We move assembly trolleys between cells by tugger and by hand, and the aisles are too narrow to swing them round. We need a low-profile lifting mobile robot that drives under a trolley, picks it up and carries it.

1. Volume is 300 a year, for a middle-priced product.
2. It carries 1,000 kg, trolley included. The load's centre lies within 100 mm of the trolley's centre and up to 600 mm above its underside.
3. Trolleys are up to 1,800 mm square. Their flat underside is 360 mm above the floor, and their legs leave 1,650 mm clear both ways.
4. Each trolley has two sockets, 730 mm apart about its centre: a 49 mm hole above a recess 70 mm wide and 6 mm deep. The robot must engage them from 10 mm off position.
5. It lifts the trolley at least 30 mm off the floor, within 15 s.
6. The load keeps its heading while the robot turns beneath it, without limit. The robot can also turn the load by 90° within 5 s.
7. It drives at 1.5 m/s loaded and stops for a person 3 m ahead. ISO 3691-4 applies.
8. Floors are level, dusty concrete. Heights under the wheels differ by up to 5 mm.
9. It runs six hours on a charge, driving loaded half the time.
10. It uses our chargers: two power brushes 152 mm apart, 84 mm above the floor, and between them two pilot brushes, one 20 mm above the other. They give 35 A.
11. No gap over 8 mm into the inside may open between moving and fixed covers at any lifting height.
12. It weighs at most 400 kg empty. One person changes the battery, lifting no more than 15 kg at a time.
13. We are a welding and machining shop. There is no money for press tools, only for a few small moulds and simple dies.

## Design

**What the trolley and the load fix**

The underside at 360 mm sets the height. I put the load face at 300 mm and raise it 100 mm, so a trolley ends up 40 mm off the floor. The legs set the plan: a body of 1,240 x 920 mm with 48 mm cut corners turns in 2 x √(620² + 412²) = 1,489 mm.

I allow 280 kg for the empty robot. The pieces may add up to about 320 kg, so driving and braking are worked at 1,320 kg. The lift also raises about 90 kg of deck and table: 1,090 x 9.81 = 10.7 kN.

**Turning under a load that stands still**

Omnidirectional wheels would hold the heading, but they need four braked drives. Two driven wheels and a turntable need three, and plain treads suit dusty concrete better. I choose the turntable.

Two stainless cones on the disc enter the sockets. Their tips are 22 mm across, so a 49 mm hole catches them from 13.5 mm off. Seated, each has about 1.4 mm of play at the hole's edge.

The cones' flanges must also pass the recess while the trolley still slides into place. When the recess's rim comes down to their top, the hole's edge is 6 mm higher on the flank, where the cone's radius is 24 - 6 x 13 / 15 = 18.8 mm. The trolley is then up to 24.5 - 18.8 = 5.7 mm off, and the rim comes within 35 - 5.7 = 29.3 mm of the cone's axis. Flanges 66 mm across would catch it from 3 mm off, so I make them 56 mm, a radius of 28 mm.

**Keeping grip on an uneven floor**

On a rigid frame with six wheels, a 5 mm dip can leave a driven wheel hanging. Sprung drive wheels fail differently. Braking at 0.7 m/s² takes 924 N, which at a friction of 0.4 needs 2,310 N on the driven wheels. Springs set for that would carry most of the empty robot's 2,750 N.

So each driven wheel shares a rocker with a castor, and the two other castors share a cross beam. The frame rests on three pivots, 180 mm ahead of the centre and 440 mm behind it. The driven wheels bear 440/620 x 260/440 = 42% of any weight centred over their axles. Raised, the load has its centre 900 mm above the pivots and up to 100 mm forward. Braking at 0.7 m/s² shifts its line of force to 100 + 900 x 0.7 / 9.81 = 164 mm, still behind the front pivots.

Rockers and beam are 15 mm S355 plate. A rocker narrows to a neck before the castor. With 3.4 kN there and the castor trailing outward, 3,400 x 122.5 / 5,760 gives 72 MPa.

**Driving and stopping**

Each wheel has a 750 W servo and a 20:1 hypoid reducer, whose own bearings carry the wheel (8 kN rated, about 4.2 kN at worst). At 3,000 rpm a 200 mm wheel runs at 1.57 m/s. Torque is 2.4 x 20 x 0.9 = 43 Nm, or 860 N for the pair. Rolling takes about 260 N, which leaves 0.45 m/s².

Two safety scanners look out of a slot round the waist. The spring brakes alone give 2 x 2.4 x 20 / 0.1 = 960 N, or 0.73 m/s². From 1.5 m/s the protective field is 0.38 m for reaction, 1.61 m for braking, 0.16 m for wear and 0.25 m for tolerance: 2.4 m.

**Lifting in the height that is left**

A scissor with its arms at 10° would need 10.7 / tan 10° = 61 kN of push, and it would fill the middle, where the floor camera looks down. Four separately driven screws could run out of step and jam the deck. I use four Tr30 x 6 screws on a 480 mm circle, geared to one 160-tooth central wheel and one motor.

At 35% efficiency they need 10,700 x 0.006 / (2π x 0.35) = 29 Nm. The 30:1 reducer is rated at 70 Nm, and the motor gives 61 Nm through it. The lead angle of 4° holds the load without power. An off-centre load puts about 4.7 kN on one screw, and a 25 kN stall, shared by the four, puts 6.3 kN on each; each screw's bearing takes 15 kN both ways. Four hardened 25 mm posts take side forces. The encoder ends the stroke, limit switches open 1 mm beyond it, and solid stops lie at 3 mm.

**Turning the table**

A sealed slewing ring with outside teeth sits on a 20 mm aluminium carriage. A 400 W servo drives it through 80:1 and 7:1. With its current limited, the pinion is rated at 48 Nm, which gives 48 x 7 x 0.9 = 302 Nm on the table. A uniform 1,000 kg trolley, 1,800 mm square and 100 mm off centre, has 550 kg m². It reaches 30°/s in about 1 s and turns 90° in about 4 s, before friction.

**Closing the gap that the lift opens**

If only the 815 mm disc rose, a gap facing upward would open round it and collect dirt. So the whole deck rises, telescoping over a fixed hood. At the top, though, the deck's bands end at 286 mm and the hood's rim at 268 mm, which would leave an 18 mm slot. A loose skirt, 65 mm high, hangs between them. It rests on the rim until four shoulder screws pick it up, and at full stroke it still overlaps 25 mm above and 22 mm below.

Two 30 mm square rails carry the deck's ends. A rated load set down on the deck instead of the disc stresses them to about 130 MPa.

**Making 300 a year without press tools**

- Frame: laser-cut S355 with tabs, welded and stress-relieved. The lift's seats are then milled in one plane, because the four screws must stand parallel.
- Covers: laser-cut and bent steel or aluminium sheet.
- Lift feet and nut carriers: milled and extruded aluminium, with their paired seats bored in one set-up.
- Screws and nuts: turned steel and bronze.
- Gears: hobbed; the pinions are case-hardened.
- Moulds: one for the polyurethane treads, one for the light diffusers. Nut carriers, corner posts and the lift drive's stand need a simple extrusion die each, and the battery mat a cutting die.

Motors, reducers, bearings, castors, slewing ring, batteries, drives and safety parts are bought.

**Power and cables**

Two 51.2 V, 25 Ah modules of 12 kg each sit at the front. Four servo drives are screwed to the floor plate, which takes their heat. Bare copper plates meet the power brushes. They stay dead until the charger's loop closes through the pilot contacts.

Nothing electrical turns with the disc, so there is no slip ring. Leads to the deck hang in one loop of 80 mm radius, 8.9 times the thickest lead, inside a channel that fences them off from the gears. Grease lines run from one block under the disc's inner plate to the four nuts and to a brush on the central gear.

**Assembly and service**

The frame takes the gear hub, four bench-built lift stations, the central gear and the lift drive. Rockers and beam are lowered in and screwed from below, then come electronics, waist and side panels. Carriage, slewing ring, rails and disc follow, then batteries, deck bars, hood and deck skin.

For a battery change the deck skin with its skirt (about 10 kg), one hood half, one deck bar and the modules' clamping bar come off. The modules then lift out past the disc.

**Check against the brief**

- Load: met by calculation for the lift, rated at 20 kN against 10.7 kN. The heaviest castor bears about 3.4 kN of its 3.9 kN, but castors are commonly rated at 1.1 m/s: the maker must confirm the figure for 1.5 m/s, or a stronger castor goes in. The fatigue strength of rockers and beam, at their welds and windows, is still to be worked out.
- Passing under: met; the cones' tips stand at 320 mm under 360 mm.
- Lift: met, 40 mm clear. The full stroke takes 12 s with its slow last 5 mm.
- Room between the legs: met, 1,489 mm in 1,650 mm.
- Sockets: met by calculation. The tips catch the hole from 13.5 mm off, and the 56 mm flanges clear the recess's rim as the trolley slides into place.
- Heading and 90° turn: met by calculation, about 4 s before friction. Turning in 5 s takes 550 x 0.262 = 144 Nm, which leaves 158 Nm for friction.
- Speed: missed with the largest trolleys and with any turned 45°, as the next point shows; otherwise met, 1.57 m/s at the motor's rated speed.
- Stop within 3 m: 2.4 m calculated, to be tested. The field must also cover the largest trolley's overhang of 280 mm, or 650 mm with the trolley turned 45°. Either way its far corner lies beyond the scanners' 3 m, so the robot must then drive slower. So it must with any trolley turned 45°: none is under 1,650 mm square, and at 1.5 m/s the field ahead of its leading corner ends √(3.01² + 0.40²) = 3.04 m from the scanner. With the largest it ends √(3.12² + 0.40²) = 3.15 m away, so 4 m scanners are needed that fit the slot. The trolley's legs stand in the scanners' plane, so the field must leave them out. With the trolley turned 45°, a 75 mm square leg stands 0.77 m from a scanner, which sees it 91 mm across, and hides a strip 0.091 x 3 / 0.77 = 0.35 m wide at 3 m, where a person fits in. Two more scanners must watch from the free corners, and what all four leave hidden must be worked out for every trolley angle. They also bring the field's corners ahead of the largest trolley, unless it is turned, within √(2.74² + 0.50²) = 2.79 m. ISO 3691-4: to be assessed.
- Floor: met for heights. 5 mm swings a rocker by at most 1.1°, and its first buffer touches at 1.3°. Dust: open. It can enter by the castor wells and reach the bare fuse board, which needs a cover.
- Six hours: not shown; about 7 h estimated for steady driving, to be tested. With a rolling resistance of 2% and a quarter of the power lost in motors and gears, driving takes 520 W; half of that plus 100 W for electronics draws on 2,560 Wh. Six hours take 2,160 Wh, so starts, lifting, empty runs and the battery's ageing may cost 400 Wh. Their sum is still to be done; if it is higher, the modules must grow, within 15 kg each.
- Charger: met; the plates lie 152 mm apart at 84 mm, the pilot contacts 20 mm apart, and 10 mm² cable carries the 35 A.
- Gaps: met; bands, skirt and rim leave 5.5 mm in all, wherever the skirt hangs.
- Mass: met on estimate, 280 to 320 kg, to be weighed.
- Battery change: met, 12 kg a module.
- Tooling: met, two small moulds, three extrusion dies and a cutting die. Price: not costed; parts and working hours must be added up.

Some weak spots remain. Reversing in a curve while braking needs a friction of about 0.42 on the lighter tyre, which dust may take away. The brakes alone barely exceed the 0.7 m/s² ramp. Both kinds of stop must be measured with full load on dusty concrete, reversing in a curve too, and speeds cut until they end within the field. The lift has no hand crank, so without power a raised trolley can't be set down: it needs a hand drive that also releases the motor's brake. Nor has it a safety nut; nut wear shows only as a drift between limit switch and encoder. A stripped thread could drop the load, so each screw needs a safety nut; its length must be worked out, as the stroke can spare only 10 mm. Beyond its bars the deck is 3 mm sheet and is no step. People will step there anyway, so it needs ribs out to its edge, clear of the hood, that bear a person. Their section and fixing must be worked out: beside the disc the deck is only 50 mm wide, and the skirt's blocks and tabs hang there.

**Not yet in the model that follows**

- Release waits for: safety nuts, the lift's hand drive, deck ribs, the fuse board's cover, sight behind the trolley's legs, the open sums and ratings above, the ISO 3691-4 assessment, and speeds set by the braking tests.
- Full speed under turned trolleys waits for the 4 m scanners. Whether the robot may be released without them is for the buyer to say, whose answer isn't in yet.

design.py (build123d, millimetres) builds the pieces and their assembly, and ends with product, the parts list, where each made piece names the folder of its shop programs. Its other words: bodies: what moves as one, the first standing still; joins: how the copies of a body hold; joints: a tree, each at 0 in the pose drawn; stops: copies that meet at the end of a range; couples: gears, screws, belts and cables; followers: pushed along until they touch; rolls: how it runs on the floor; cables: drawn only; order: each copy with the way it comes from, and how far; show: about six seconds of the product at work; along: threaded on before the wire is fixed; bends: pressed aside as the other moves; carries: the load of its use; yearly: how many are made in a year; spec: the ratings, loads, sizes and flows of such a product; drives: what moves each axis; tools: tool points with their payload. Part 1 of 4:

FILE: design.py
"""Low lifting mobile robot for 1,000 kg: two driven wheels, four casters, a rising deck and a turntable."""

import functools
import math
from itertools import pairwise

from build123d import *


# ---------------------------------------------------------------- outside
LENGTH, WIDTH, CORNER = 1240, 920, 48
GROUND, FLOOR_T = 25, 8
FLOOR_Z = GROUND + FLOOR_T
BASE_TOP, SLOT_TOP, HOOD_TOP, DECK_TOP, TABLE_TOP = 128, 186, 254, 292, 300
WAIST = (1070, 784, 55)  # length, width, cut corner
HOOD = (1220, 900, 41)
SHEET, HOOD_T, BAND_T, SKIN_T, BRACKET_T = 1.5, 2, 3, 3, 3
PANEL_TOP = BASE_TOP - SHEET
SKIN_ROLL = 28  # the deck's corners roll over at this radius
SKIN_HOLE = 821
DECK_SCREW_XS, DECK_SCREW_YS = (435, 528), (240, 312)  # a group of four near each corner
DECK_SCREWS = [(sx * x, sy * y) for sx in (1, -1) for sy in (1, -1) for x in DECK_SCREW_XS for y in DECK_SCREW_YS]
DISC_D, DISC_T, DISC_BORE, DISC_PCD = 815, 15, 350, 535
DISC_SINK = (15, 10)  # counterbore of the disc's screws: across, deep
INNER_D, INNER_T, INNER_BORE, INNER_PCD = 379, 4, 120, 364
INNER_SEAT = (INNER_D + 2, INNER_T + 0.5)
WINDOW_D, WINDOW_RIM = 136, 2
WINDOW_PLUG, WINDOW_T = INNER_BORE - 0.6, 6  # it bears a hand's full force
CONE_PCD, CONE_SEAT = 730, (24, 4)
CONE_ANGLES = (45, 225)
SPARE_ANGLES = (67.5, 112.5, 135, 247.5, 292.5, 315)

# Fittings of the base, as (along the panel from its middle, height)
FITTING_Z = 77
PANEL_HOLE, PANEL_NOTCH = 22.3, (3.2, 24.1)  # for 22 mm units; the notch keeps a switch from turning
STOP_SPOTS = [(-422, FITTING_Z), (422, FITTING_Z)]
# The four controls are one-piece units with their contacts inside the barrel, which may stand 30 apart both ways.
RESET_SPOT, START_SPOT, MODE_SPOT, KEY_SPOT = (-162, 93), (-129, 93), (-162, 58), (-129, 58)
DISPLAY_SPOT, SCREEN, DISPLAY_STUDS = (-51, FITTING_Z), (88, 52), [(-54, 0), (54, 0)]
SPEAKER_SPOT, SPEAKER_STUDS, GRILLE_HOLE = (46, FITTING_Z), [(0, -31), (0, 31)], 4
DOME_SPOT = (130, FITTING_Z)
RELEASE_SPOT = (510, FITTING_Z)  # brake release on the far side
CHARGE_SPOT, ISOLATOR_SPOT = (-100, 84), (100, 84)  # in the front end, beside the battery
SIDE_LIGHTS = [(-277, FITTING_Z), (277, FITTING_Z)]
END_LIGHTS = [(-250, FITTING_Z), (250, FITTING_Z)]
LIGHT_BAR, LIGHT_PLATE, LIGHT_POCKET = (150, 11), (180, 20, 6), (150, 14, 4)
LIGHT_STUDS = [(-83, 0), (83, 0)]
BOARD_T = 1.6
# The rear end docks: two charging plates, and between them two pilot contacts, one above the other.
DOCK_SPOT, DOCK_WINDOW = (0, 84), (238, 46)
DOCK_PAD, DOCK_PADS, DOCK_PAD_CORNER = (80, 40, 3), [(-76, 0), (76, 0)], 2
PILOT_PAD, PILOT_PADS = (40, 12, DOCK_PAD[2]), [(0, 10), (0, -10)]
DOCK_PAD_HOLES, PILOT_PAD_HOLES = [(-28, 0), (28, 0)], [(-12, 0), (12, 0)]
DOCK_BLOCK, DOCK_STUDS = (270, 50, 10), [(u, v) for u in (-127, 127) for v in (-16, 16)]
DOCK_BOSS, LUG_T, LUG_RISE, WASHER_T = (16, 12), 2, 13, 1.6  # a plate's terminal, across and long, and the lug on it
PILOT_LUG_T, PILOT_LUG_REACH = 0.8, 10
SERVICE_SPOT, SERVICE_FLAP = (92, 48), (84, 22, 2)
SERVICE_BODY, SERVICE_STUDS, SERVICE_STUD_LENGTH = (44, 13, 24), [(-34, 0), (34, 0)], 6
DEPTH_SPOT, DEPTH_GLASS, DEPTH_STUDS = (0, 104), (84, 18), [(-54, 0), (54, 0)]
PANEL_FOOT, PANEL_LIP = 14, 32  # flanges
PANEL_GAP, PANEL_FLOAT = 1, 6.6  # at a panel's ends and under its foot; the ledge's holes for its screws
PANEL_SCREW_IN, SIDE_SCREWS, END_SCREWS = 22, (-475, -160, 160, 475), (-290, -100, 100, 290)  # through the ledge into the lips
PANEL_STOP = (60, 8, 4)  # on the floor plate, behind a panel's foot
POST_T = 17
POST_FEET, POST_HEAD = [(-POST_T / 2, -12), (-POST_T / 2, 12)], (-POST_T / 2, 0)
GUIDE_SCREWS, GUIDE_Z = (235, 375), 146  # two bright screws in the waist hold a cable shelf
SCANNER_AT, SCANNER_BACK, SCANNER_HOLE = (556, 396), 50, 80
SCANNER_SCREWS = [(-20, 220), (20, 220)]  # across, height
HOOD_SCREW_IN = 66  # from the scanner's axis
HOOD_SEAM, RIM_TOP = 0.5, 268
HOOD_OPENING, HOOD_SLOT = (612, 524), (944, 42)
# The drop skirt lies between the deck's bands and the hood's rim, and hangs from four shoulder screws when the deck is high.
SKIRT_GAP, SKIRT_LOW, SKIRT_TOP, SKIRT_TAB = 2, 200, 265, (60, 36)
SKIRT_AT, SKIRT_EYE, SKIRT_WAY, SKIRT_BLOCK = (340, 432), 12, 22, (20, 20, 15)  # its screws, their holes in tab and hood, their blocks
SHOULDER_SCREW = (10, 60, 8, 13, 16, 7)  # ISO 7379: shoulder, its length, thread, its length, head, its height
SKIRT_BLOCK_Z = DECK_TOP - SKIN_T - SKIRT_BLOCK[2]
SKIRT_DROP = RIM_TOP - SKIRT_BLOCK_Z + SHOULDER_SCREW[1]

# ---------------------------------------------------------------- frame
WALL_T, WALL_IN, WALL_TOP, WALL_END = 6, 206, 175, 560
WALL_Y = WALL_IN + WALL_T / 2
CROSS_XS, RIB_XS, RIB_TOP = (303, -303, -503), (533, 128, -128, -380), 88
OUTRIGGER, OUTRIGGER_XS = (188, 28), (RIB_XS[1], 232, CROSS_XS[0])  # long, high under the rocker
TAB, TAB_DEEP, TAB_PLAY = 40, 6, 0.3
WALL_TABS, CROSS_TABS = (-440, -200, 440), (-80, 80)
OUTRIGGER_Y = WALL_IN + WALL_T + OUTRIGGER[0] / 2
OPENING_Z, OPENING_H, SIDE_OPENINGS = 105, 84, (-215, 0)  # they lighten the walls round the lift
DUST_SHEET = (384, 96, 1)  # one closes the openings of each of these walls
# The lift stands on seats that are milled in one plane after welding: two fields, and a circle for the gear hub.
SEAT_DEEP, SEAT_X, SEAT_FIELD, SEAT_CORNER, SEAT_HUB = 1, 216, (158, 396), 22, 116
SEAT_Z = FLOOR_Z - SEAT_DEEP

# ---------------------------------------------------------------- running gear
WHEEL_R, WHEEL_W, TRACK, RIM_R, RIM_T, WEB_T = 100, 60, 710, 92.5, 8, 10
RIM_GROOVE, RIM_GROOVE_AT, RIM_DIMPLE, RIM_DIMPLES = (8, 2), 17, (10, 3), 12  # wide, deep: they key the tread
WHEEL_PILOT, PILOT_H, WHEEL_PCD, WHEEL_FLANGE = 50, 4, 80, 98
# The frame rests on the rockers' pivots and the beam's, and the driven wheels bear 42% of the weight. The rated load has its centre within 100 of the
# table's axis and 600 above the disc. Raised, it leaves all six wheels down up to 1.4 m/s2 lengthwise, twice the stopping ramp, and up to 1.9 sideways;
# curves are driven at 0.5. On the ramp the lighter tyre needs a friction of 0.29 on the straight and 0.42 at worst, reversing in a curve;
# the heaviest caster bears 3.4 kN of its 3.9, and the heaviest wheel 4.2 kN of its reducer's 8.
ROCKER_Y, ROCKER_T, PIVOT_X, CASTER_X, SWING = 312.5, 15, 180, 440, 2.5
ARM_TOP, BOSS = 68, 20  # of rockers and beam, over and under their pivots
ARM_WINDOW, ARM_WINDOW_FROM, ROCKER_WINDOW, BEAM_WINDOW = (54, 20), 53, 80, 110  # height and corner; from the pivot; lengths
NECK, NECK_LENGTH, NECK_RAMP, NECK_R = 48, 25, 22, 12  # an arm before its caster pad: deep, long, the slope up to it, its inside corner
ROOT_FACE = 2  # of the weld's bevel: the pad butts against it
CASTER_R, CASTER_TRAIL, CASTER_TOP, CASTER_WELL = 50, 30, 135, 184
PAD, CASTER_HOLES = (135, 105, 10), [(sx * 52.5, sy * 40) for sx in (1, -1) for sy in (1, -1)]
TRUNNION_D, TRUNNION_SEAT, TRUNNION_HALF, TRUNNION_END = 30, 40, 25, 50
PIVOT_BUSH = (38, 46, 4, 25)  # ISO 2795: outside, flange, flange's thickness, length
BLOCK, BLOCK_RISE, BLOCK_HOLES = (70, 22), 28, (-22, 22)
BLOCK_OUT = TRUNNION_HALF + 0.25 + PIVOT_BUSH[2] + BLOCK[1] / 2
BUFFER_D, BUFFER_H, BUFFER_SQUEEZE = 20, 30, 3  # a rocker's tail meets its buffer late, so the empty robot keeps its grip at a ramp's foot
TAIL_BUFFER, HEEL_BUFFER, BEAM_BUFFER = PIVOT_X + 122, 325 - PIVOT_X, 150  # from their pivots
# A buffer takes up each swing, then steel meets steel: a rocker's toe the floor plate, its heel an outrigger, the beam's step its notch.
# With the frame pitched onto the toes, its nose is still 6 above the floor.
TOE, HEEL, BEAM_STEP, NOTCH_W = PIVOT_X + 105, OUTRIGGER_XS[2] + WALL_T / 2 - PIVOT_X, 15, ROCKER_T + 2
DROP = math.tan(math.radians(SWING))  # of an arm at its stop, for each mm from the pivot
BELLY = round(FLOOR_Z + OUTRIGGER[1] + HEEL * DROP - WHEEL_R, 1)
TOE_LOW = round(FLOOR_Z + TOE * DROP - WHEEL_R, 1)
TAIL_LOW = round(FLOOR_Z + BUFFER_H - BUFFER_SQUEEZE + TAIL_BUFFER * DROP - WHEEL_R, 1)
NOTCH_LOW = round(WHEEL_R + BEAM_STEP - (WALL_IN + WALL_T) * DROP, 1)
GUARD_HALF, GUARD_TOP, GUARD_W, GUARD_Y, GUARD_SCREW = 120, 214, 60, 357, 111
WHEEL_RATIO = 20

# Servo motors: square, length, pilot, bolt circle, screw, shaft, shaft's length
MOTOR_750 = (80, 170, 70, 90, 6, 19, 35)
MOTOR_400 = (60, 135, 50, 70, 5, 14, 30)
# Flat hypoid reducers, the motor at the side: width, depth, output axis to motor face, spigot, spigot's height, screws' half pitch, screw
WHEEL_BOX = (120, 86, 100, 110, ROCKER_T, 47, 8)
LIFT_BOX = (90, 80, 105, 55, 5, 35, 6)
TABLE_BOX = (100, 86, 115, 60, 5, 38, 8)
# Output shafts of lift and table, with DIN 6885 keys (wide, high, long), and their pinions' hubs (across, long)
DRIVE_SHAFT, DRIVE_KEY, DRIVE_KEY_DEEP, DRIVE_KEYWAY_TO, PINION_HUB, HUB_BLEND = 25, (8, 7, 32), 4, 15.8, (44, 17), 1.5

# ---------------------------------------------------------------- lift
STROKE, LIFT_RATIO = 100, 30
TRIP, OVERRUN = 1, 3  # so far beyond each end of the working stroke lie a limit switch and a solid stop
MODULE, GEAR_TEETH, PINION_TEETH, BACKLASH = 2.5, 160, 32, 0.12
MESH_R = MODULE * (GEAR_TEETH + PINION_TEETH) / 2
STATION_ANGLES = (40.5, 139.5, 220.5, 319.5)  # whole teeth of the central gear
LIFT_DRIVE_ANGLE = 18
GEAR_Z, GEAR_T, PINION_Z, PINION_T = 100, 15, 98, 20
GEAR_BEARING = (100, 125, 13)  # 61820
GEAR_LIP, GEAR_SEAT = 118, GEAR_BEARING[1] - 0.04  # N7
HUB_D, HUB_BORE, HUB_PCD, CAP_PCD, CAP_T = 108, 76, 92, 88, 4
COVER_D, COVER_T = 384, 2
CAP_Z = GEAR_Z + GEAR_BEARING[2]
SCREW_D, LEAD, SCREW_ROOT, NUT_ROOT, NUT_BORE, GROOVE_TIP = 30, 6, 23, 31, 24, 2  # Tr30x6, ISO 2904
SCREW_TOP, SCREW_COLLAR, SCREW_RELIEF = 149, 4, 13  # above the pinion
THREAD_CHAMFER = 2  # along the axis: it trims both ends of each trapezoidal thread to its root
JOURNAL, JOURNAL_END, JOURNAL_RELIEF, SCREW_END = 20, 47.5, 50.5, 60  # below the collar
LOCKNUT_D, LOCKNUT_H = 32, 9.5  # KMK4
KEY, KEY_LENGTH, KEY_DEEP, KEYWAY_TO = 6, 16, 3.5, 12.8  # DIN 6885
NUT_D, NUT_H, NUT_FLANGE, NUT_PCD = 40, 35, (60, 10), 50
GREASE_Z, GREASE_GROOVE, GREASE_HOLE, ELBOW = 18, (4, 1), 3, 10  # above the nut's flange; wide, deep
BRUSH = (16, 10.3)  # greases the central gear: across, long
# Each screw stands in one sealed double-row angular contact bearing, held both ways: it bears 15 kN along its axis, against 6.3 at a stall on either stop.
SCREW_BEARING, BEARING_RACE = (JOURNAL, 47, 20.6), 32  # 3204-2RS
SPACER, RETAINER_T, RETAINER_SCREWS = (27, 8), 4, 21  # across, high; the screws' half pitch
BEARING_TOP = PINION_Z - SPACER[1]
BEARING_Z, BEARING_SEAT = BEARING_TOP - SCREW_BEARING[2], SCREW_BEARING[1] + 0.01  # H7
CARRIER_Z, CARRIAGE_Z, CARRIAGE_T = 136, 219, 20
CARRIAGE_TOP = CARRIAGE_Z + CARRIAGE_T
STATION_W, STATION_BACK, GUIDE_OUT = 60, 30, 80
FOOT_END, FOOT_STEP, FOOT_H = 105, 52, CARRIER_Z - OVERRUN - SEAT_Z
FOOT_LOW = BEARING_TOP - SEAT_Z - 0.2  # the retainer squeezes the bearing's outer ring
FOOT_THROAT, PLUG_H = 40, 7  # the 3204's abutment, which a sealing cap 40 x 7 closes
FOOT_SCREWS, FOOT_DOWELS = [(36, -19), (36, 19)], [(-22, 22), (95, -20)]
CARRIER_END, CARRIER_H, CARRIER_CUT = 110, CARRIAGE_Z - CARRIER_Z, 12
CARRIER_SCREWS = [(40, -19), (40, 19), (101, -21), (101, 21)]
GUIDE_D, GUIDE_SUNK, GUIDE_BUSH, GUIDE_LEDGE = 25, 47, (32, 30), 5
GUIDE_FOOT, GUIDE_LENGTH = SEAT_Z + FOOT_H - GUIDE_SUNK, GUIDE_SUNK + GUIDE_BUSH[1] + GUIDE_LEDGE + STROKE + 2 * OVERRUN
END_CAP = (32, 6)
MOTOR_PLATE_Z, MOTOR_PLATE_T = 125, 10
STAND, STAND_CORNER, STAND_H = (110, 80, 18), (64, -68), MOTOR_PLATE_Z - SEAT_Z  # an angle round the driving pinion: legs and wall
STAND_SCREWS, STAND_DOWELS = [(55, 32), (55, -59), (-6, -59)], [(55, 14), (12, -59)]
CARRIAGE, CARRIAGE_BORE = (592, 400), 250
RAIL_Y, RAIL, RAIL_TAB = 240, (930, 30, 30), 50
RAIL_SCREW_X = (CARRIAGE[0] - RAIL_TAB) / 2
BAR_X, BAR, BAR_SCREW_X = DECK_SCREW_XS[0], (30, 860, 20), 451
FINGER_W, BAR_CORNER = 24, 6  # a deck bar's four fingers reach out to the skin's outer screws
FLAG_X, FLAG_Y, FLAG_SCREWS = -290, -65, [(16, 0), (30, 0)]
SWITCH_Y, SWITCH_Z, FLAG_TAB = -40, 48, 8
SWITCH_GAP, SWITCH_LEAD = 2, 3.5  # at this gap a limit switch opens when the tab's edge is still so far from its axis; its thread trims that point
CAMERA, CAMERA_HOLES = (50, 50, 36), [(-19, -19), (19, 19)]
STRAP, STRAP_SCREWS = (296, 44, 4), [(-138, 0), (138, 0)]
NIPPLES = ((-75, 0), (62, 20, 20), [(-37, 0), (37, 0)])  # grease block on the strap, under the disc's inner plate: middle, size, screws
# The leads to the deck hang side by side in one loop, in a channel that fences them off from the gears.
# Its radius is 8.9 diameters of the thickest lead, and that lead is made for endless flexing at 7.5.
LOOP_R, LOOP_LOW = 80, 40  # the moving leg hangs at +y, the fixed one stands at -y
CHANNEL_X, CHANNEL, CHANNEL_T, CHANNEL_FOOT = -213, (42, 2 * LOOP_R + 18, 145), 2, (24, 130)
CHANNEL_SCREWS, HANGER_AT = [(15, -54), (15, 54)], (-236, LOOP_R - 5)

# ---------------------------------------------------------------- table
TABLE_MODULE, RING_TEETH, TABLE_PINION_TEETH, TABLE_RATIO = 3, 140, 20, 80
TABLE_MESH_R, TABLE_DRIVE_ANGLE = TABLE_MODULE * (RING_TEETH + TABLE_PINION_TEETH) / 2, -18
RING_H, RING_STEP, RING_RACE, RING_SPIGOT, RING_INNER_PCD, RING_OUTER_PCD = 30, 4, 165, 344, 290, 380
ADAPTER_Z, ADAPTER_T, ADAPTER_D = CARRIAGE_TOP + RING_STEP + RING_H, 12, 570
TABLE_PINION_Z, TABLE_PINION_T, TABLE_PINION_SINK = CARRIAGE_TOP + RING_STEP, 26, (END_CAP[0] + 1, END_CAP[1])
DISC_DOWEL_ANGLES, DISC_DOWEL_DEEP = (90, 240), 8  # the disc goes on one way only
HOME_AT = (-250, 0)

# ---------------------------------------------------------------- electrics
BATTERY_X, BATTERY, BATTERY_PITCH = 418, (105, 370, 195), 105.5  # two modules side by side
MAT, BATTERY_BAR, TIE_Y = (BATTERY[0] + BATTERY_PITCH, BATTERY[1], 2), (40, 410, 6), 196
BATTERY_STOP, BATTERY_PLAY = (60, 6, 15), 0.5  # on the floor plate, round the modules
BATTERY_TOP = FLOOR_Z + MAT[2] + BATTERY[2]
DRIVE_SPOTS = [(-232, y) for y in (326, 362, -326, -362)]  # left wheel, lift, right wheel, table
DRIVE, DRIVE_EARS = (150, 32, 78), [(-82, 0), (82, 0)]
RESISTOR_SPOTS, RESISTOR, RESISTOR_EARS = [(-342, 132), (-342, -132)], (40, 110, 20), [(0, -62), (0, 62)]
STANDBY = ((-556, 145), (40, 80, 36), [(0, -47), (0, 47)])  # on the floor plate, behind the dock panel
FUSE_X = 553  # the main fuse and the hand socket's stand on the floor plate, behind the service panel
FUSE = ((FUSE_X, 60), (28, 76, 22), [(0, -44), (0, 44)])
CHARGE_FUSE = ((FUSE_X, -84), (20, 30, 16), [(0, -21), (0, 21)])
TRAY_X, TRAY_LENGTH, TRAY_TOP, TRAY_T = -408, 204, 188, 3
TRAY_SCREW_XS, TRAY_SCREW_Z = (-488, -335), 164
LOOM_XS, LOOM_Z, LOOM_REACH, LOOM_W, LOOM_T, LOOM_HOLES = (-180, 100, 270), 197.5, 44, 36, 2, (-10, 10)
# Units on the tray: middle, size of the case, the two screws
COMPUTER = ((-450, -115), (110, 146, 40), [(0, -79), (0, 79)])
SAFETY = ((-340, -135), (56, 106, 36), [(0, -59), (0, 59)])
CONVERTER = ((-340, -5), (56, 96, 30), [(0, -54), (0, 54)])
CONVERTER_FUSE = ((-345, 197), (30, 20, 16), [(-21, 0), (21, 0)])
INERTIAL = ((-470, 100), (30, 30, 16), [(-21, 0), (21, 0)])
BUS = ((-418, 136), (40, 36, 44), [(-26, 0), (26, 0)])
CONTACTOR_SPOTS, CONTACTOR_EARS = [(-345, 165), (-345, 100)], [(-29, 0), (29, 0)]
BOARD_SPOT, FUSE_BOARD, BOARD_HOLES = (-455, 30), (100, 100), [(sx * 44, sy * 44) for sx in (1, -1) for sy in (1, -1)]
STANDOFF = 10
# Plugs of the fuse board
BOARD_PLUGS = {"supply": (41, -8), "safety": (41, 22), "computer": (10, -41), "standby": (-4, 41), "left lights": (-41, 28), "right lights": (-41, -28)}
LIGHT_PLUG = 60

PITCH = {3: 0.5, 4: 0.7, 5: 0.8, 6: 1, 8: 1.25, 10: 1.5, 12: 1.75}
CLEAR = {3: 3.4, 4: 4.5, 5: 5.5, 6: 6.6, 8: 9, 10: 11}
CLINCH = {4: (5.4, 7.9), 5: (6.4, 8.7)}  # clinch nuts: hole, body
SUNK = 2.24  # ISO 10642: the head is so many diameters across
DOWEL = 6
DIAMOND_PIN, DIAMOND_WAIST, DIAMOND_LAND = (8, 8), 5, 1.2  # lengths of shank and head; the head across its relief, and its lands

X, Y, Z = Vector(1, 0, 0), Vector(0, 1, 0), Vector(0, 0, 1)
ON = (Align.CENTER, Align.CENTER, Align.MIN)
UNDER = (Align.CENTER, Align.CENTER, Align.MAX)


# ================================================================ places
def polar(r, angle):
    return (r * math.cos(math.radians(angle)), r * math.sin(math.radians(angle)))


def circle_of(d, count, first=0):
    return [polar(d / 2, first + k * 360 / count) for k in range(count)]


def square_of(half):
    return [(sx * half, sy * half) for sx in (1, -1) for sy in (1, -1)]


def facing(point, way, x=None):
    """A place whose z points the given way."""
    return Location(Plane(point, x_dir=x or (Y if abs(way.X) > 0.9 else X), z_dir=way))


def up(points, z=0):
    return [Pos(x, y, z) for x, y in points]


def down(points, z=0):
    return [facing((x, y, z), -Z) for x, y in points]


def each(frames, places):
    return [frame * place for frame in frames for place in places]


def plan(places):
    return [(place.position.X, place.position.Y) for place in places]


def around(spot, offsets):
    return [(spot[0] + u, spot[1] + v) for u, v in offsets]


def on_panel(spots, out=0):
    """Places on a panel's outer face, z outward."""
    return [Location((u, -out, z), (90, 0, 0)) for u, z in spots]


def meshing(angle, teeth):
    """The small turn that brings a pinion's gap onto the wheel's tooth at that angle."""
    step = 360 / teeth
    return (angle + step) % step - step / 2


FLIP = Rot(180, 0, 0)
NEAR, FAR = Pos(0, -WIDTH / 2, 0), Pos(0, WIDTH / 2, 0) * Rot(0, 0, 180)
BACK, FRONT = Pos(-LENGTH / 2, 0, 0) * Rot(0, 0, -90), Pos(LENGTH / 2, 0, 0) * Rot(0, 0, 90)
PANELS = [(NEAR, SIDE_SCREWS, SIDE_LIGHTS), (FAR, SIDE_SCREWS, SIDE_LIGHTS), (BACK, END_SCREWS, END_LIGHTS), (FRONT, END_SCREWS, END_LIGHTS)]
PANEL_SCREWS = plan([frame * Pos(u, PANEL_SCREW_IN, 0) for frame, screws, _ in PANELS for u in screws])
PANEL_STOPS = [frame * Pos(u, PANEL_FOOT + 0.5 + PANEL_STOP[1] / 2, FLOOR_Z) for frame, screws, _ in PANELS for u in screws]
LIGHTS = [frame * place for frame, _, lights in PANELS for place in on_panel(lights, -SHEET)]
QUARTERS = [(1, 1, 45), (-1, -1, 225), (-1, 1, 135), (1, -1, 315)]  # the scanners hang in the first two
CORNERS = [Pos(sx * (LENGTH - CORNER) / 2, sy * (WIDTH - CORNER) / 2, 0) * Rot(0, 0, a) for sx, sy, a in QUARTERS]
BRACKETS = [Pos(sx * SCANNER_AT[0], sy * SCANNER_AT[1], 0) * Rot(0, 0, a) for sx, sy, a in QUARTERS]
HALVES = [Location(), Rot(0, 0, 180)]
SKIRT_SPOTS = [(sx * SKIRT_AT[0], sy * SKIRT_AT[1]) for sx in (1, -1) for sy in (1, -1)]

SIDES = (1, -1)  # left, right
PIVOTS = [*(facing((PIVOT_X, s * ROCKER_Y, WHEEL_R), -Y, X) for s in SIDES), facing((-CASTER_X, 0, WHEEL_R), X, Y)]
BLOCKS = each(PIVOTS, [Pos(0, 0, BLOCK_OUT), Pos(0, 0, -BLOCK_OUT) * Rot(0, 180, 0)])
BLOCK_FEET = each(BLOCKS, [Pos(u, 0, 0) for u in BLOCK_HOLES])
BUFFERS = plan(each(PIVOTS[:2], [Pos(HEEL_BUFFER, 0, 0), Pos(-TAIL_BUFFER, 0, 0)]) + [PIVOTS[2] * Pos(s * BEAM_BUFFER, 0, 0) for s in SIDES])
CASTERS = [(sx * CASTER_X, s * ROCKER_Y) for sx in (1, -1) for s in SIDES]
PADS = [Pos(x, y, CASTER_TOP) * Rot(0, 0, 0 if x > 0 else 90) for x, y in CASTERS]
AXLES = [facing((0, s * (ROCKER_Y - ROCKER_T / 2), WHEEL_R), s * Y, X) for s in SIDES]
WHEELS = [facing((0, s * TRACK / 2, WHEEL_R), s * Y, X) for s in SIDES]
GUARDS = [Pos(0, s * GUARD_Y, 0) for s in SIDES]
DUST_SHEETS = [*(facing((sum(SIDE_OPENINGS) / 2, s * (WALL_IN + WALL_T), OPENING_Z), s * Y) for s in SIDES),
               *(facing((x - s * WALL_T / 2, 0, OPENING_Z), -s * X) for s, x in zip(SIDES, CROSS_XS))]
GUARD_FEET = plan(each(GUARDS, up([(-GUARD_SCREW, 0), (GUARD_SCREW, 0)])))

STATIONS = [Pos(*polar(MESH_R, a), 0) * Rot(0, 0, 180 if 90 < a < 270 else 0) for a in STATION_ANGLES]
SPINDLES = [frame * Rot(0, 0, meshing(a, PINION_TEETH)) for frame, a in zip(STATIONS, STATION_ANGLES)]
LIFT_AT, TABLE_AT = polar(MESH_R, LIFT_DRIVE_ANGLE), polar(TABLE_MESH_R, TABLE_DRIVE_ANGLE)
LIFT_MOUNT = facing((*LIFT_AT, MOTOR_PLATE_Z + MOTOR_PLATE_T), -Z, X)
TABLE_MOUNT = facing((*TABLE_AT, CARRIAGE_Z), Z, X)
LIFT_SPIN = Pos(*LIFT_AT, 0) * Rot(0, 0, meshing(LIFT_DRIVE_ANGLE, PINION_TEETH))
TABLE_SPIN = Pos(*TABLE_AT, 0) * Rot(0, 0, meshing(TABLE_DRIVE_ANGLE, TABLE_PINION_TEETH))
INPUTS = [(mount * Pos(-box[2], 0, -box[1] / 2)).position for mount, box in zip([*AXLES, LIFT_MOUNT, TABLE_MOUNT], [WHEEL_BOX, WHEEL_BOX, LIFT_BOX, TABLE_BOX])]
MOTORS = [facing(INPUTS[0], X, Y), facing(INPUTS[1], X, Y), facing(INPUTS[2], X, -Z), facing(INPUTS[3], X, -Z)]
LOOM_BRACKETS = [Pos(x, s * (WALL_IN + WALL_T), 0) * Rot(0, 0, 90 - 90 * s) for s in SIDES for x in LOOM_XS]
HANGER = facing((HANGER_AT[0], HANGER_AT[1] - LOOM_Z, CARRIAGE_Z), Y, X)  # one more loom bracket, under the carriage
CHANNEL_AT = (CHANNEL_X, 0)
BRUSH_Z = GEAR_Z + GEAR_T / 2
GREASE_PORT = facing((-STATION_BACK, 0, GREASE_Z), -X, Z)
ELBOWS = [*each(STATIONS, [Pos(0, 0, CARRIER_Z) * GREASE_PORT]), facing((CHANNEL_X - CHANNEL_T, 0, BRUSH_Z), -X, Z)]

# Holes that two pieces share
WALL_THREADS = [(x, TRAY_SCREW_Z) for x in (*TRAY_SCREW_XS, *(x + u for x in LOOM_XS for u in LOOM_HOLES))]
HUB_SCREWS, HUB_DOWELS = circle_of(HUB_PCD, 4, 45), circle_of(HUB_PCD, 2)
FOOT_BOLTS = plan(each(STATIONS, up(FOOT_SCREWS)))
GUIDE_SPOTS = plan(each(STATIONS, [Pos(GUIDE_OUT, 0, 0)]))
STAND_PINS = around(LIFT_AT, STAND_DOWELS)
DOWELS = plan(each(STATIONS, up(FOOT_DOWELS))) + HUB_DOWELS + STAND_PINS
ROUND_PINS, DIAMOND_PINS = DOWELS[::2], DOWELS[1::2]  # one of each under every foot, the gear hub and the drive stand
STAND_BOLTS, CHANNEL_BOLTS = around(LIFT_AT, STAND_SCREWS), around(CHANNEL_AT, CHANNEL_SCREWS)
TIES = [(BATTERY_X, s * TIE_Y) for s in SIDES]
MODULE_XS, STOP_OUT = [BATTERY_X - s * BATTERY_PITCH / 2 for s in SIDES], BATTERY_PLAY + BATTERY_STOP[1] / 2
BATTERY_STOPS = [Pos(x, s * (MAT[1] / 2 + STOP_OUT), FLOOR_Z) for x in MODULE_XS for s in SIDES]
BATTERY_STOPS += [Pos(BATTERY_X + s * (MAT[0] / 2 + STOP_OUT), 0, FLOOR_Z) * Rot(0, 0, 90) for s in SIDES]
CORNER_FEET = plan(each(CORNERS, up(POST_FEET)))
CORNER_HEADS = plan(each(CORNERS, up([POST_HEAD])))
DRIVE_SCREWS = [p for spot in DRIVE_SPOTS for p in around(spot, DRIVE_EARS)]
DRIVE_SCREWS += [p for spot in RESISTOR_SPOTS for p in around(spot, RESISTOR_EARS)] + [p for spot, _, ears in (STANDBY, FUSE, CHARGE_FUSE) for p in around(spot, ears)]
CARRIER_BOLTS = plan(each(STATIONS, up(CARRIER_SCREWS)))
RAIL_BOLTS = [(sx * RAIL_SCREW_X, s * RAIL_Y) for s in SIDES for sx in (1, -1)]
BAR_BOLTS = [(sx * BAR_SCREW_X, s * RAIL_Y) for s in SIDES for sx in (1, -1)]
HOOD_SCREWS = plan(each(BRACKETS, [Pos(-HOOD_SCREW_IN, 0, 0)]))
RING_BOLTS, ADAPTER_BOLTS, DISC_BOLTS = (circle_of(d, 12, 15) for d in (RING_INNER_PCD, RING_OUTER_PCD, DISC_PCD))
DISC_DOWELS = [polar(DISC_PCD / 2, a) for a in DISC_DOWEL_ANGLES]
INNER_SCREWS = circle_of(INNER_PCD, 4, 45)
CONE_SPOTS = [polar(CONE_PCD / 2, a) for a in CONE_ANGLES]
SEAT_SPOTS = CONE_SPOTS + [polar(CONE_PCD / 2, a) for a in SPARE_ANGLES]
EYE_SPOTS = circle_of(CONE_PCD, 4)
TABLE_BOX_SCREWS = around(TABLE_AT, square_of(TABLE_BOX[5]))
FLAG_BOLTS = around((FLAG_X, FLAG_Y), FLAG_SCREWS)
LOOM_SCREWS = [facing((u, LOOM_T, TRAY_SCREW_Z), Y) for u in LOOM_HOLES]
HANGER_BOLTS, NIPPLE_BOLTS = plan(each([HANGER], LOOM_SCREWS)), around(*NIPPLES[::2])
UNIT_SCREWS = [p for spot, _, ears in (COMPUTER, SAFETY, CONVERTER, CONVERTER_FUSE, INERTIAL, BUS) for p in around(spot, ears)]
UNIT_SCREWS += [p for spot in CONTACTOR_SPOTS for p in around(spot, CONTACTOR_EARS)]
FLOOR_SUNK = {8: plan(BLOCK_FEET) + FOOT_BOLTS + GUIDE_SPOTS, 6: HUB_SCREWS, 5: CORNER_FEET + GUARD_FEET}
FLOOR_TAPPED = {8: STAND_BOLTS + TIES, 6: BUFFERS, 5: DRIVE_SCREWS + CHANNEL_BOLTS}


# ================================================================ features
def bore(places, d, depth, lead_in=0):
    """Round holes under the places, with a chamfer at the mouth if asked."""
    with Locations(*places):
        Cylinder(d / 2, depth, align=UNDER, mode=Mode.SUBTRACT)
        if lead_in:
            Cone(d / 2, d / 2 + lead_in, lead_in, align=UNDER, mode=Mode.SUBTRACT)


def countersunk(places, m, depth):
    bore(places, CLEAR[m], depth, (SUNK * m - CLEAR[m]) / 2)


def tapped(places, m, depth):
    """Blind threads; the core hole runs on for three pitches."""
    bore(places, m, depth)
    bore(places, round(m - PITCH[m], 1), depth + 3 * PITCH[m])


def outline(points, radius=0):
    with BuildSketch() as sketch:
        Polygon(*points, align=None)
        if radius:
            fillet(sketch.vertices(), radius)
    return sketch.sketch


def eight(length, width, corner):
    """The corners of a rectangle whose corners are cut."""
    a, b = length / 2, width / 2
    return [(a, corner - b), (a, b - corner), (a - corner, b), (corner - a, b), (-a, b - corner), (-a, corner - b), (corner - a, -b), (a - corner, -b)]


def inside(octagon, by):
    length, width, corner = octagon
    return (length - 2 * by, width - 2 * by, corner - by * (2 - math.sqrt(2)))


def half_section(profile):
    """The section of a turned piece from its (radius, z) corners."""
    return Plane.XZ * outline(profile)


def bent(points, t, r):
    """The section of a sheet whose outer face runs along the points; it turns left at inner radius r."""
    ways = [(Vector(b) - Vector(a)).normalized() for a, b in pairwise(points)]
    lefts = [Vector(-w.Y, w.X) for w in ways]
    mitres = [lefts[0], *((a + b) / (1 + a.dot(b)) for a, b in pairwise(lefts)), lefts[-1]]
    inner = [Vector(p) + m * t for p, m in zip(points, mitres)]
    with BuildSketch() as sketch:
        Polygon(*points, *((p.X, p.Y) for p in inner[::-1]), align=None)
        for corners, radius in ((inner, r), (points, r + t)):
            fillet([sketch.vertices().sort_by_distance(Vector(p))[0] for p in corners[1:-1]], radius)
    return sketch.sketch


def plate(size, holes, d, radius=0):
    with BuildPart() as part:
        Box(*size, align=ON)
        if radius:
            fillet(part.edges().filter_by(Axis.Z), radius)
        if holes:
            bore(down(holes), d, size[2])
    return part.part


def gear_outline(module, teeth):
    """Involute teeth at 20 degrees, the first on +x."""
    pitch = module * teeth / 2
    base, root, tip = pitch * math.cos(math.radians(20)), pitch - 1.25 * module, pitch + module

    def half_angle(r):
        involute = [math.tan(a) - a for a in (math.radians(20), math.acos(min(base / r, 1)))]
        return math.degrees((math.pi * module / 2 - BACKLASH) / (2 * pitch) + involute[0] - involute[1])

    flank = [(r, half_angle(r)) for r in (root, (root + pitch) / 2, pitch, (pitch + tip) / 2, tip)]
    edges = []
    for k in range(teeth):
        a, step = k * 360 / teeth, 360 / teeth
        rising, falling = [polar(r, a - h) for r, h in flank], [polar(r, a + h) for r, h in flank[::-1]]
        edges += [Edge.make_spline([Vector(p) for p in side]) if teeth < 60 else Edge.make_three_point_arc(*side[::2]) for side in (rising, falling)]
        edges.append(Edge.make_three_point_arc(rising[-1], polar(tip, a), falling[0]))
        edges.append(Edge.make_three_point_arc(falling[-1], polar(root, a + step / 2), polar(root, a + step - flank[0][1])))
    return Face(Wire(edges))


def thread_groove(root_r, mouth_r):
    """One turn of a trapezoidal groove, right-handed, that starts on +x at z = 0."""
    flare = GROOVE_TIP / 2 + abs(mouth_r - root_r) * math.tan(math.radians(15))
    corners = [(root_r, 0, -GROOVE_TIP / 2), (mouth_r, 0, -flare), (mouth_r, 0, flare), (root_r, 0, GROOVE_TIP / 2)]
    return Solid.sweep(Face(Wire.make_polygon(corners)), Wire([Edge.make_helix(LEAD, LEAD, root_r)]), is_frenet=True)


def make_floor_plate():
    with BuildPart() as part:
        with BuildSketch():
            Polygon(*eight(LENGTH, WIDTH, CORNER), align=None)
            with Locations(*CASTERS):
                Circle(CASTER_WELL / 2, mode=Mode.SUBTRACT)
            for s in SIDES:  # wells of the reducer and the wheel; slid off its pilot, the wheel drops out below
                with Locations((0, s * 280)):
                    RectangleRounded(164, 124, 20, mode=Mode.SUBTRACT)
                with Locations((0, s * GUARD_Y)):
                    RectangleRounded(2 * WHEEL_R + 4, WHEEL_W + 12, 8, mode=Mode.SUBTRACT)
            with Locations((BATTERY_X, 0)):
                RectangleRounded(MAT[0] - 58, MAT[1] - 70, 20, mode=Mode.SUBTRACT)
            Circle(HUB_BORE / 2, mode=Mode.SUBTRACT)  # the floor camera looks through here
            with Locations(*plan(STATIONS)):  # the seats' face mill goes down here; the feet and their caps close these holes
                Circle(21, mode=Mode.SUBTRACT)
            with Locations(*((x, s * WALL_Y) for x in WALL_TABS for s in SIDES)):
                Rectangle(TAB + TAB_PLAY, WALL_T + TAB_PLAY, mode=Mode.SUBTRACT)
            with Locations(*((x, y) for x in CROSS_XS + RIB_XS for y in CROSS_TABS), *((x, s * OUTRIGGER_Y) for x in OUTRIGGER_XS for s in SIDES)):
                Rectangle(WALL_T + TAB_PLAY, TAB + TAB_PLAY, mode=Mode.SUBTRACT)
        extrude(amount=FLOOR_T)
        with BuildSketch(Plane.XY.offset(FLOOR_T)):
            Circle(SEAT_HUB / 2)
            with Locations((-SEAT_X, 0), (SEAT_X, 0)):
                RectangleRounded(*SEAT_FIELD, SEAT_CORNER)
        extrude(amount=-SEAT_DEEP, mode=Mode.SUBTRACT)
        for m, spots in FLOOR_SUNK.items():
            countersunk(down(spots), m, FLOOR_T)
        for m, spots in FLOOR_TAPPED.items():
            bore(down(spots), m, FLOOR_T)
        bore(down(DOWELS), DOWEL, FLOOR_T)
    return part.part


def tabs(places):
    with Locations(*((u, FLOOR_Z - TAB_DEEP / 2) for u in places)):
        Rectangle(TAB, TAB_DEEP)


def make_side_wall():
    """Drawn lying: x along the robot, y its height. The caster beam swings in the notch, whose sides take its knocks."""
    notch, low = NOTCH_W / 2, NOTCH_LOW
    with BuildPart() as part:
        with BuildSketch() as sketch:
            Polygon((-WALL_END, FLOOR_Z), (WALL_END, FLOOR_Z), (WALL_END, RIB_TOP), (CROSS_XS[0] + 20, WALL_TOP), (notch - CASTER_X, WALL_TOP),
                    (notch - CASTER_X, low), (-notch - CASTER_X, low), (-notch - CASTER_X, WALL_TOP), (-515, WALL_TOP), (-515, 110), (-WALL_END, RIB_TOP), align=None)
            fillet([v for v in sketch.vertices() if v.Y > FLOOR_Z + 1 and abs(v.Y - low) > 0.1], 6)
            tabs(WALL_TABS)
            with Locations(*((x, OPENING_Z) for x in SIDE_OPENINGS)):
                RectangleRounded(156, OPENING_H, 20, mode=Mode.SUBTRACT)
            with Locations((-342, OPENING_Z)):
                RectangleRounded(44, 70, 15, mode=Mode.SUBTRACT)
            with Locations((400, 85)):
                RectangleRounded(130, 56, 20, mode=Mode.SUBTRACT)
        extrude(amount=WALL_T)
        bore(down(WALL_THREADS), 5, WALL_T)
    return part.part


SWITCH_SPOTS = [(SWITCH_Y, SWITCH_Z), (SWITCH_Y, SWITCH_Z + FLAG_TAB + STROKE + 2 * (TRIP + SWITCH_LEAD))]


def make_cross_wall():
    with BuildPart() as part:
        with BuildSketch():
            with Locations((0, (FLOOR_Z + WALL_TOP) / 2)):
                Rectangle(2 * WALL_IN, WALL_TOP - FLOOR_Z)
            tabs(CROSS_TABS)
            with Locations((-122, OPENING_Z), (122, OPENING_Z)):
                RectangleRounded(124, OPENING_H, 20, mode=Mode.SUBTRACT)
            with Locations((10, OPENING_Z)):
                RectangleRounded(56, OPENING_H, 20, mode=Mode.SUBTRACT)
        extrude(amount=WALL_T)
        bore(down(SWITCH_SPOTS), 12, WALL_T)  # M12x1 for inductive switches
    return part.part


def make_dust_sheet():
    """Bonded all round with polyurethane sealant. With the floor plate and its walls, four of these make the lift's bay a tub that the wheel wells don't reach."""
    return plate(DUST_SHEET, [], 0, 6)


def make_rib():
    with BuildPart() as part:
        with BuildSketch():
            with Locations((0, (FLOOR_Z + RIB_TOP) / 2)):
                Rectangle(2 * WALL_IN, RIB_TOP - FLOOR_Z)
            tabs(CROSS_TABS)
        extrude(amount=WALL_T)
    return part.part


def make_outrigger():
    """Stiffens the floor plate outside the side wall, under the rocker: two flank the pivot blocks, and the third stops the heel."""
    half, low = OUTRIGGER[0] / 2, FLOOR_Z + OUTRIGGER[1]
    with BuildPart() as part:
        with BuildSketch():
            Polygon((-half, FLOOR_Z), (half, FLOOR_Z), (half, low), (-12, low), (-42, RIB_TOP), (-half, RIB_TOP), align=None)
            tabs([0])
        extrude(amount=WALL_T)
    return part.part


# ================================================================ running gear
PAD_LOW = CASTER_TOP - WHEEL_R


def pad_end(reach, underside, s=1):
    """The end of an arm that reaches so far from its pivot: after the corners of its underside comes a neck, then a step takes the caster pad.
    The step is bevelled for a butt weld through the pad's whole thickness, which is dressed flush below; fillets of 7 run up it and along both sides."""
    start, over, top = reach - PAD[0] / 2, PAD_LOW + PAD[2], PAD_LOW + NECK
    root = start - NECK_LENGTH
    corners = [*underside, (root, PAD_LOW), (start - PAD[2] + ROOT_FACE, PAD_LOW), (start, over - ROOT_FACE), (start, over),
               (reach + 30, over), (reach + 30, over + 8), (start + 25, top), (root, top), (root - NECK_RAMP, ARM_TOP)]
    return [(s * u, v) for u, v in corners]


def neck_corners(sketch, reach):
    return [v for v in sketch.vertices() if math.dist((abs(v.X), v.Y), (reach - PAD[0] / 2 - NECK_LENGTH, PAD_LOW)) < 0.1]


def boss(half):
    """The belly of an arm, deepened under its pivot."""
    return [(-half, BELLY), (BOSS - half, BELLY - BOSS), (half - BOSS, BELLY - BOSS), (half, BELLY)]


def arm_windows(length, *ways):
    with Locations(*((s * (ARM_WINDOW_FROM + length / 2), (ARM_TOP + BELLY) / 2) for s in ways)):
        RectangleRounded(length, *ARM_WINDOW, mode=Mode.SUBTRACT)


REDUCER_BOLTS = around((-PIVOT_X, 0), square_of(WHEEL_BOX[5]))


def make_rocker():
    """About its pivot: the reducer's plate at one end, the caster at the other. Countersunk on both faces, it serves left and right."""
    half, end, arch = WHEEL_BOX[0] / 2 + 4, -TAIL_BUFFER - BUFFER_D / 2 - 3, BELLY + 6
    tail = [(end, TAIL_LOW + 25), (end, TAIL_LOW), (-TOE, TAIL_LOW), (-TOE, TOE_LOW), (25 - TOE, TOE_LOW)]
    plate = [(12 - PIVOT_X - half, -half), (half - PIVOT_X, -half), (half + 34 - PIVOT_X, arch)]
    with BuildPart() as part:
        with BuildSketch(Plane.XY.offset(-ROCKER_T / 2)) as sketch:
            Polygon(*tail, *plate, (-42, arch), *boss(36)[1:], *pad_end(CASTER_X - PIVOT_X, [(HEEL_BUFFER + 15, BELLY)]), (-PIVOT_X - half, ARM_TOP), align=None)
            fillet([v for v in sketch.vertices() if v.X < -60 and not (v.X < 1 - TOE and v.Y < TAIL_LOW + 1)], 8)
            fillet(neck_corners(sketch, CASTER_X - PIVOT_X), NECK_R)
            arm_windows(ROCKER_WINDOW, 1)
        extrude(amount=ROCKER_T)
        bore(up([(0, 0)], ROCKER_T / 2), TRUNNION_SEAT, ROCKER_T)
        bore(up([(-PIVOT_X, 0)], ROCKER_T / 2), WHEEL_BOX[3], ROCKER_T)
        countersunk(up(REDUCER_BOLTS, ROCKER_T / 2) + down(REDUCER_BOLTS, -ROCKER_T / 2), 8, ROCKER_T)
    return part.part


def make_caster_beam():
    underside = [(BEAM_BUFFER + 15, BELLY), (WALL_IN - 8, BEAM_STEP), (WALL_IN + WALL_T + 8, BEAM_STEP)]
    with BuildPart() as part:
        with BuildSketch(Plane.XY.offset(-ROCKER_T / 2)) as sketch:
            Polygon(*boss(45), *pad_end(ROCKER_Y, underside), *pad_end(ROCKER_Y, underside, -1)[::-1], align=None)
            fillet(neck_corners(sketch, ROCKER_Y), NECK_R)
            arm_windows(BEAM_WINDOW, *SIDES)
        extrude(amount=ROCKER_T)
        bore(up([(0, 0)], ROCKER_T / 2), TRUNNION_SEAT + TAB_PLAY, ROCKER_T)
    return part.part


def make_caster_pad():
    with BuildPart() as part:
        with BuildSketch():
            RectangleRounded(*PAD[:2], 15)
        extrude(amount=PAD[2])
        bore(down(CASTER_HOLES), 10, PAD[2])
    return part.part


JOURNAL_R, SEAT_R, SHOULDER_R = (TRUNNION_D - 0.12) / 2, (TRUNNION_SEAT - 0.1) / 2, 23
TRUNNION_LOWER = [(JOURNAL_R - 1, -TRUNNION_END), (JOURNAL_R, 1 - TRUNNION_END), (JOURNAL_R, -TRUNNION_HALF), (SEAT_R - 1, -TRUNNION_HALF),
                  (SEAT_R, 1 - TRUNNION_HALF), (SEAT_R, ROCKER_T / 2), (SHOULDER_R, ROCKER_T / 2)]
TRUNNION_UPPER = [(JOURNAL_R - 1, TRUNNION_END), (JOURNAL_R, TRUNNION_END - 1), (JOURNAL_R, TRUNNION_HALF), (SHOULDER_R, TRUNNION_HALF)]


def turned(profile):
    with BuildPart() as part:
        revolve(half_section(profile), Axis.Z)
    return part.part


def make_trunnion():
    return turned([(0, -TRUNNION_END), *TRUNNION_LOWER, *TRUNNION_UPPER[::-1], (0, TRUNNION_END)])


BLOCK_OUTLINE = [(-BLOCK[0] / 2, FLOOR_Z - WHEEL_R), (BLOCK[0] / 2, FLOOR_Z - WHEEL_R), (BLOCK[0] / 2, BLOCK_RISE - 15), (BLOCK[0] / 2 - 15, BLOCK_RISE),
                 (15 - BLOCK[0] / 2, BLOCK_RISE), (-BLOCK[0] / 2, BLOCK_RISE - 15)]
BLOCK_THREADS = [facing((u, FLOOR_Z - WHEEL_R, 0), -Y) for u in BLOCK_HOLES]


def make_pivot_block():
    with BuildPart() as part:
        extrude(outline(BLOCK_OUTLINE), amount=BLOCK[1] / 2, both=True)
        bore(down([(0, 0)], -BLOCK[1] / 2), PIVOT_BUSH[0], BLOCK[1], 0.5)
        tapped(BLOCK_THREADS, 8, 20)
    return part.part


def make_pivot_bush():
    """Bought: oil-filled, pressed into its block."""
    outside, flange, thick, length = PIVOT_BUSH
    r, seat, end = TRUNNION_D / 2, outside / 2 + 0.02, length - thick
    return turned([(r, end), (r, 0.6 - thick), (r + 0.6, -thick), (flange / 2, -thick), (flange / 2, 0), (seat, 0), (seat, end - 1), (seat - 0.5, end)])


WEB_FACE = WEB_T - WHEEL_W / 2  # the web is flush with the wheel's inner side

HUB_DISH = [(RIM_R - RIM_T + 1, WHEEL_W / 2), (RIM_R - RIM_T, WHEEL_W / 2 - 1), (RIM_R - RIM_T, WEB_FACE + 3), (RIM_R - RIM_T - 3, WEB_FACE)]
HUB_PILOT = [(WHEEL_PILOT / 2 + 0.5, -WHEEL_W / 2), (WHEEL_PILOT / 2, 0.5 - WHEEL_W / 2), (WHEEL_PILOT / 2, WEB_FACE)]
WHEEL_BOLTS = circle_of(WHEEL_PCD, 6, 30)
RIM_GROOVES = [(s * RIM_GROOVE_AT - RIM_GROOVE[0] / 2, s * RIM_GROOVE_AT + RIM_GROOVE[0] / 2) for s in (-1, 1)]
RIM_LINE = [corner for a, b in RIM_GROOVES for corner in ((RIM_R, a), (RIM_R - RIM_GROOVE[1], a), (RIM_R - RIM_GROOVE[1], b), (RIM_R, b))]
DIMPLES = [facing((x, y, 0), Vector(x, y).normalized(), Z) for x, y in circle_of(2 * RIM_R, RIM_DIMPLES)]


def make_wheel_hub():
    """The tread is bonded to the blasted, primed rim. Two ring grooves also lock it sideways, and a row of dimples against turning."""
    with BuildPart() as part:
        revolve(half_section([(RIM_R, WHEEL_W / 2), *HUB_DISH, *HUB_PILOT[::-1], (RIM_R, -WHEEL_W / 2), *RIM_LINE]), Axis.Z)
        bore(up(WHEEL_BOLTS, WEB_FACE), CLEAR[10], WEB_T)
        bore(DIMPLES, *RIM_DIMPLE)
    return part.part


def make_tyre():
    """Slightly crowned, so that it leaves its mould both ways; it fills the rim's grooves and dimples."""
    hub, inner = make_wheel_hub(), RIM_R - RIM_T + 2
    with BuildPart() as part:
        with BuildSketch(Plane.XZ) as sketch:
            Polygon((inner, -WHEEL_W / 2), (WHEEL_R - 0.6, -WHEEL_W / 2), (WHEEL_R, 0), (WHEEL_R - 0.6, WHEEL_W / 2), (inner, WHEEL_W / 2), align=None)
            fillet([v for v in sketch.vertices() if RIM_R + 1 < v.X < WHEEL_R - 0.1], 4)
        revolve(axis=Axis.Z)
        add(hub, mode=Mode.SUBTRACT)
    return part.part


def make_wheel_guard():
    foot, knee, shoulder = GUARD_HALF - 16, 150, GUARD_HALF - (GUARD_TOP - 150)
    half = [(foot, FLOOR_Z), (GUARD_HALF, FLOOR_Z), (GUARD_HALF, knee), (shoulder, GUARD_TOP)]
    with BuildPart() as part:
        extrude(Plane.XZ * bent(half + [(-u, z) for u, z in half[::-1]], SHEET, SHEET), amount=GUARD_W / 2, both=True)
        bore(down([(-GUARD_SCREW, 0), (GUARD_SCREW, 0)], FLOOR_Z), CLINCH[5][0], SHEET)
    return part.part


# ================================================================ lift
RETAINER_BOLTS, RETAINER_THREAD = square_of(RETAINER_SCREWS), 14


def make_lift_foot():
    """Carries a screw's bearing and a guide post; its high end is the lift's lower stop."""
    with BuildPart() as part:
        with BuildSketch(Plane.XZ):
            Polygon((-STATION_BACK, 0), (FOOT_END, 0), (FOOT_END, FOOT_H), (FOOT_STEP, FOOT_H), (FOOT_STEP, FOOT_LOW), (-STATION_BACK, FOOT_LOW), align=None)
        extrude(amount=STATION_W / 2, both=True)
        bore(down([(0, 0)]), FOOT_THROAT, FOOT_LOW, 0.5)
        bore(up([(0, 0)], FOOT_LOW), BEARING_SEAT, FOOT_LOW + SEAT_Z - BEARING_Z, 0.5)
        tapped(up(RETAINER_BOLTS, FOOT_LOW), 5, RETAINER_THREAD)
        bore(up([(GUIDE_OUT, 0)], FOOT_H), GUIDE_D, GUIDE_SUNK, 0.5)
        bore(down([(GUIDE_OUT, 0)]), CLEAR[8], FOOT_H)
        tapped(down(FOOT_SCREWS), 8, 20)
        bore(down(FOOT_DOWELS), DOWEL, 10)
    return part.part


def make_bearing_retainer():
    """Holds the bearing's outer ring down when the screw pulls, as it does on the lower stop."""
    with BuildPart() as part:
        with BuildSketch():
            RectangleRounded(STATION_W, STATION_W, 6)
            Circle(FOOT_THROAT / 2, mode=Mode.SUBTRACT)
        extrude(amount=RETAINER_T)
        bore(down(RETAINER_BOLTS), CLEAR[5], RETAINER_T)
    return part.part


SPACER_BORE = JOURNAL + 0.2


def make_spacer():
    """Between a pinion and its bearing's inner ring."""
    return turned([(SPACER_BORE / 2, 0), (SPACER[0] / 2, 0), (SPACER[0] / 2, SPACER[1]), (SPACER_BORE / 2, SPACER[1])])


def make_sealing_cap():
    """Bought: a rubber-coated steel cup."""
    r = FOOT_THROAT / 2 + 0.1
    return turned([(0, 0), (r, 0), (r, PLUG_H - 1), (r - 0.5, PLUG_H), (r - 2, PLUG_H), (r - 2, 1.5), (0, 1.5)])


CARRIER_OUTLINE = [(CARRIER_CUT - STATION_BACK, -STATION_W / 2), (CARRIER_END, -STATION_W / 2), (CARRIER_END, STATION_W / 2), (CARRIER_CUT - STATION_BACK, STATION_W / 2),
                   (-STATION_BACK, STATION_W / 2 - CARRIER_CUT), (-STATION_BACK, CARRIER_CUT - STATION_W / 2)]
NUT_BOLTS = circle_of(NUT_PCD, 4, 45)
PORT_THREAD = 8
CAP_WELL = (END_CAP[0] + 2, CARRIER_H - GUIDE_BUSH[1] - GUIDE_LEDGE)


def make_nut_carrier():
    """Stands on a lift nut and holds a guide bush; the ledge over the bush meets the post's cap as the upper stop. A port in its end leads grease to the nut."""
    with BuildPart() as part:
        extrude(outline(CARRIER_OUTLINE), amount=CARRIER_H)
        bore(down([(0, 0)]), NUT_D, NUT_H + 3, 0.5)
        bore(up([(0, 0)], CARRIER_H), SCREW_D + 4, CARRIER_H)
        bore(down([(GUIDE_OUT, 0)]), *GUIDE_BUSH, 0.5)
        bore(down([(GUIDE_OUT, 0)]), GUIDE_D + 2, CARRIER_H)
        bore(up([(GUIDE_OUT, 0)], CARRIER_H), *CAP_WELL)
        tapped(down(NUT_BOLTS), 5, 13)
        tapped(up(CARRIER_SCREWS, CARRIER_H), 8, 18)
        tapped([GREASE_PORT], 6, PORT_THREAD)
    return part.part


SHANK_R, LOCK_R = JOURNAL / 2 + 0.006, JOURNAL / 2  # m5 for pinion and bearing, M20x1
SCREW_LOWER = [(LOCK_R - 1, -SCREW_END), (LOCK_R, 1 - SCREW_END), (SHANK_R, 0), (SCREW_D / 2, 0)]
RELIEF_R, LOCK_RELIEF_R = SCREW_ROOT / 2 - 0.2, LOCK_R - 0.8
SCREW_UPPER = [(RELIEF_R, SCREW_TOP), (SCREW_D / 2, SCREW_TOP - THREAD_CHAMFER), (SCREW_D / 2, SCREW_RELIEF + THREAD_CHAMFER), (RELIEF_R, SCREW_RELIEF)]
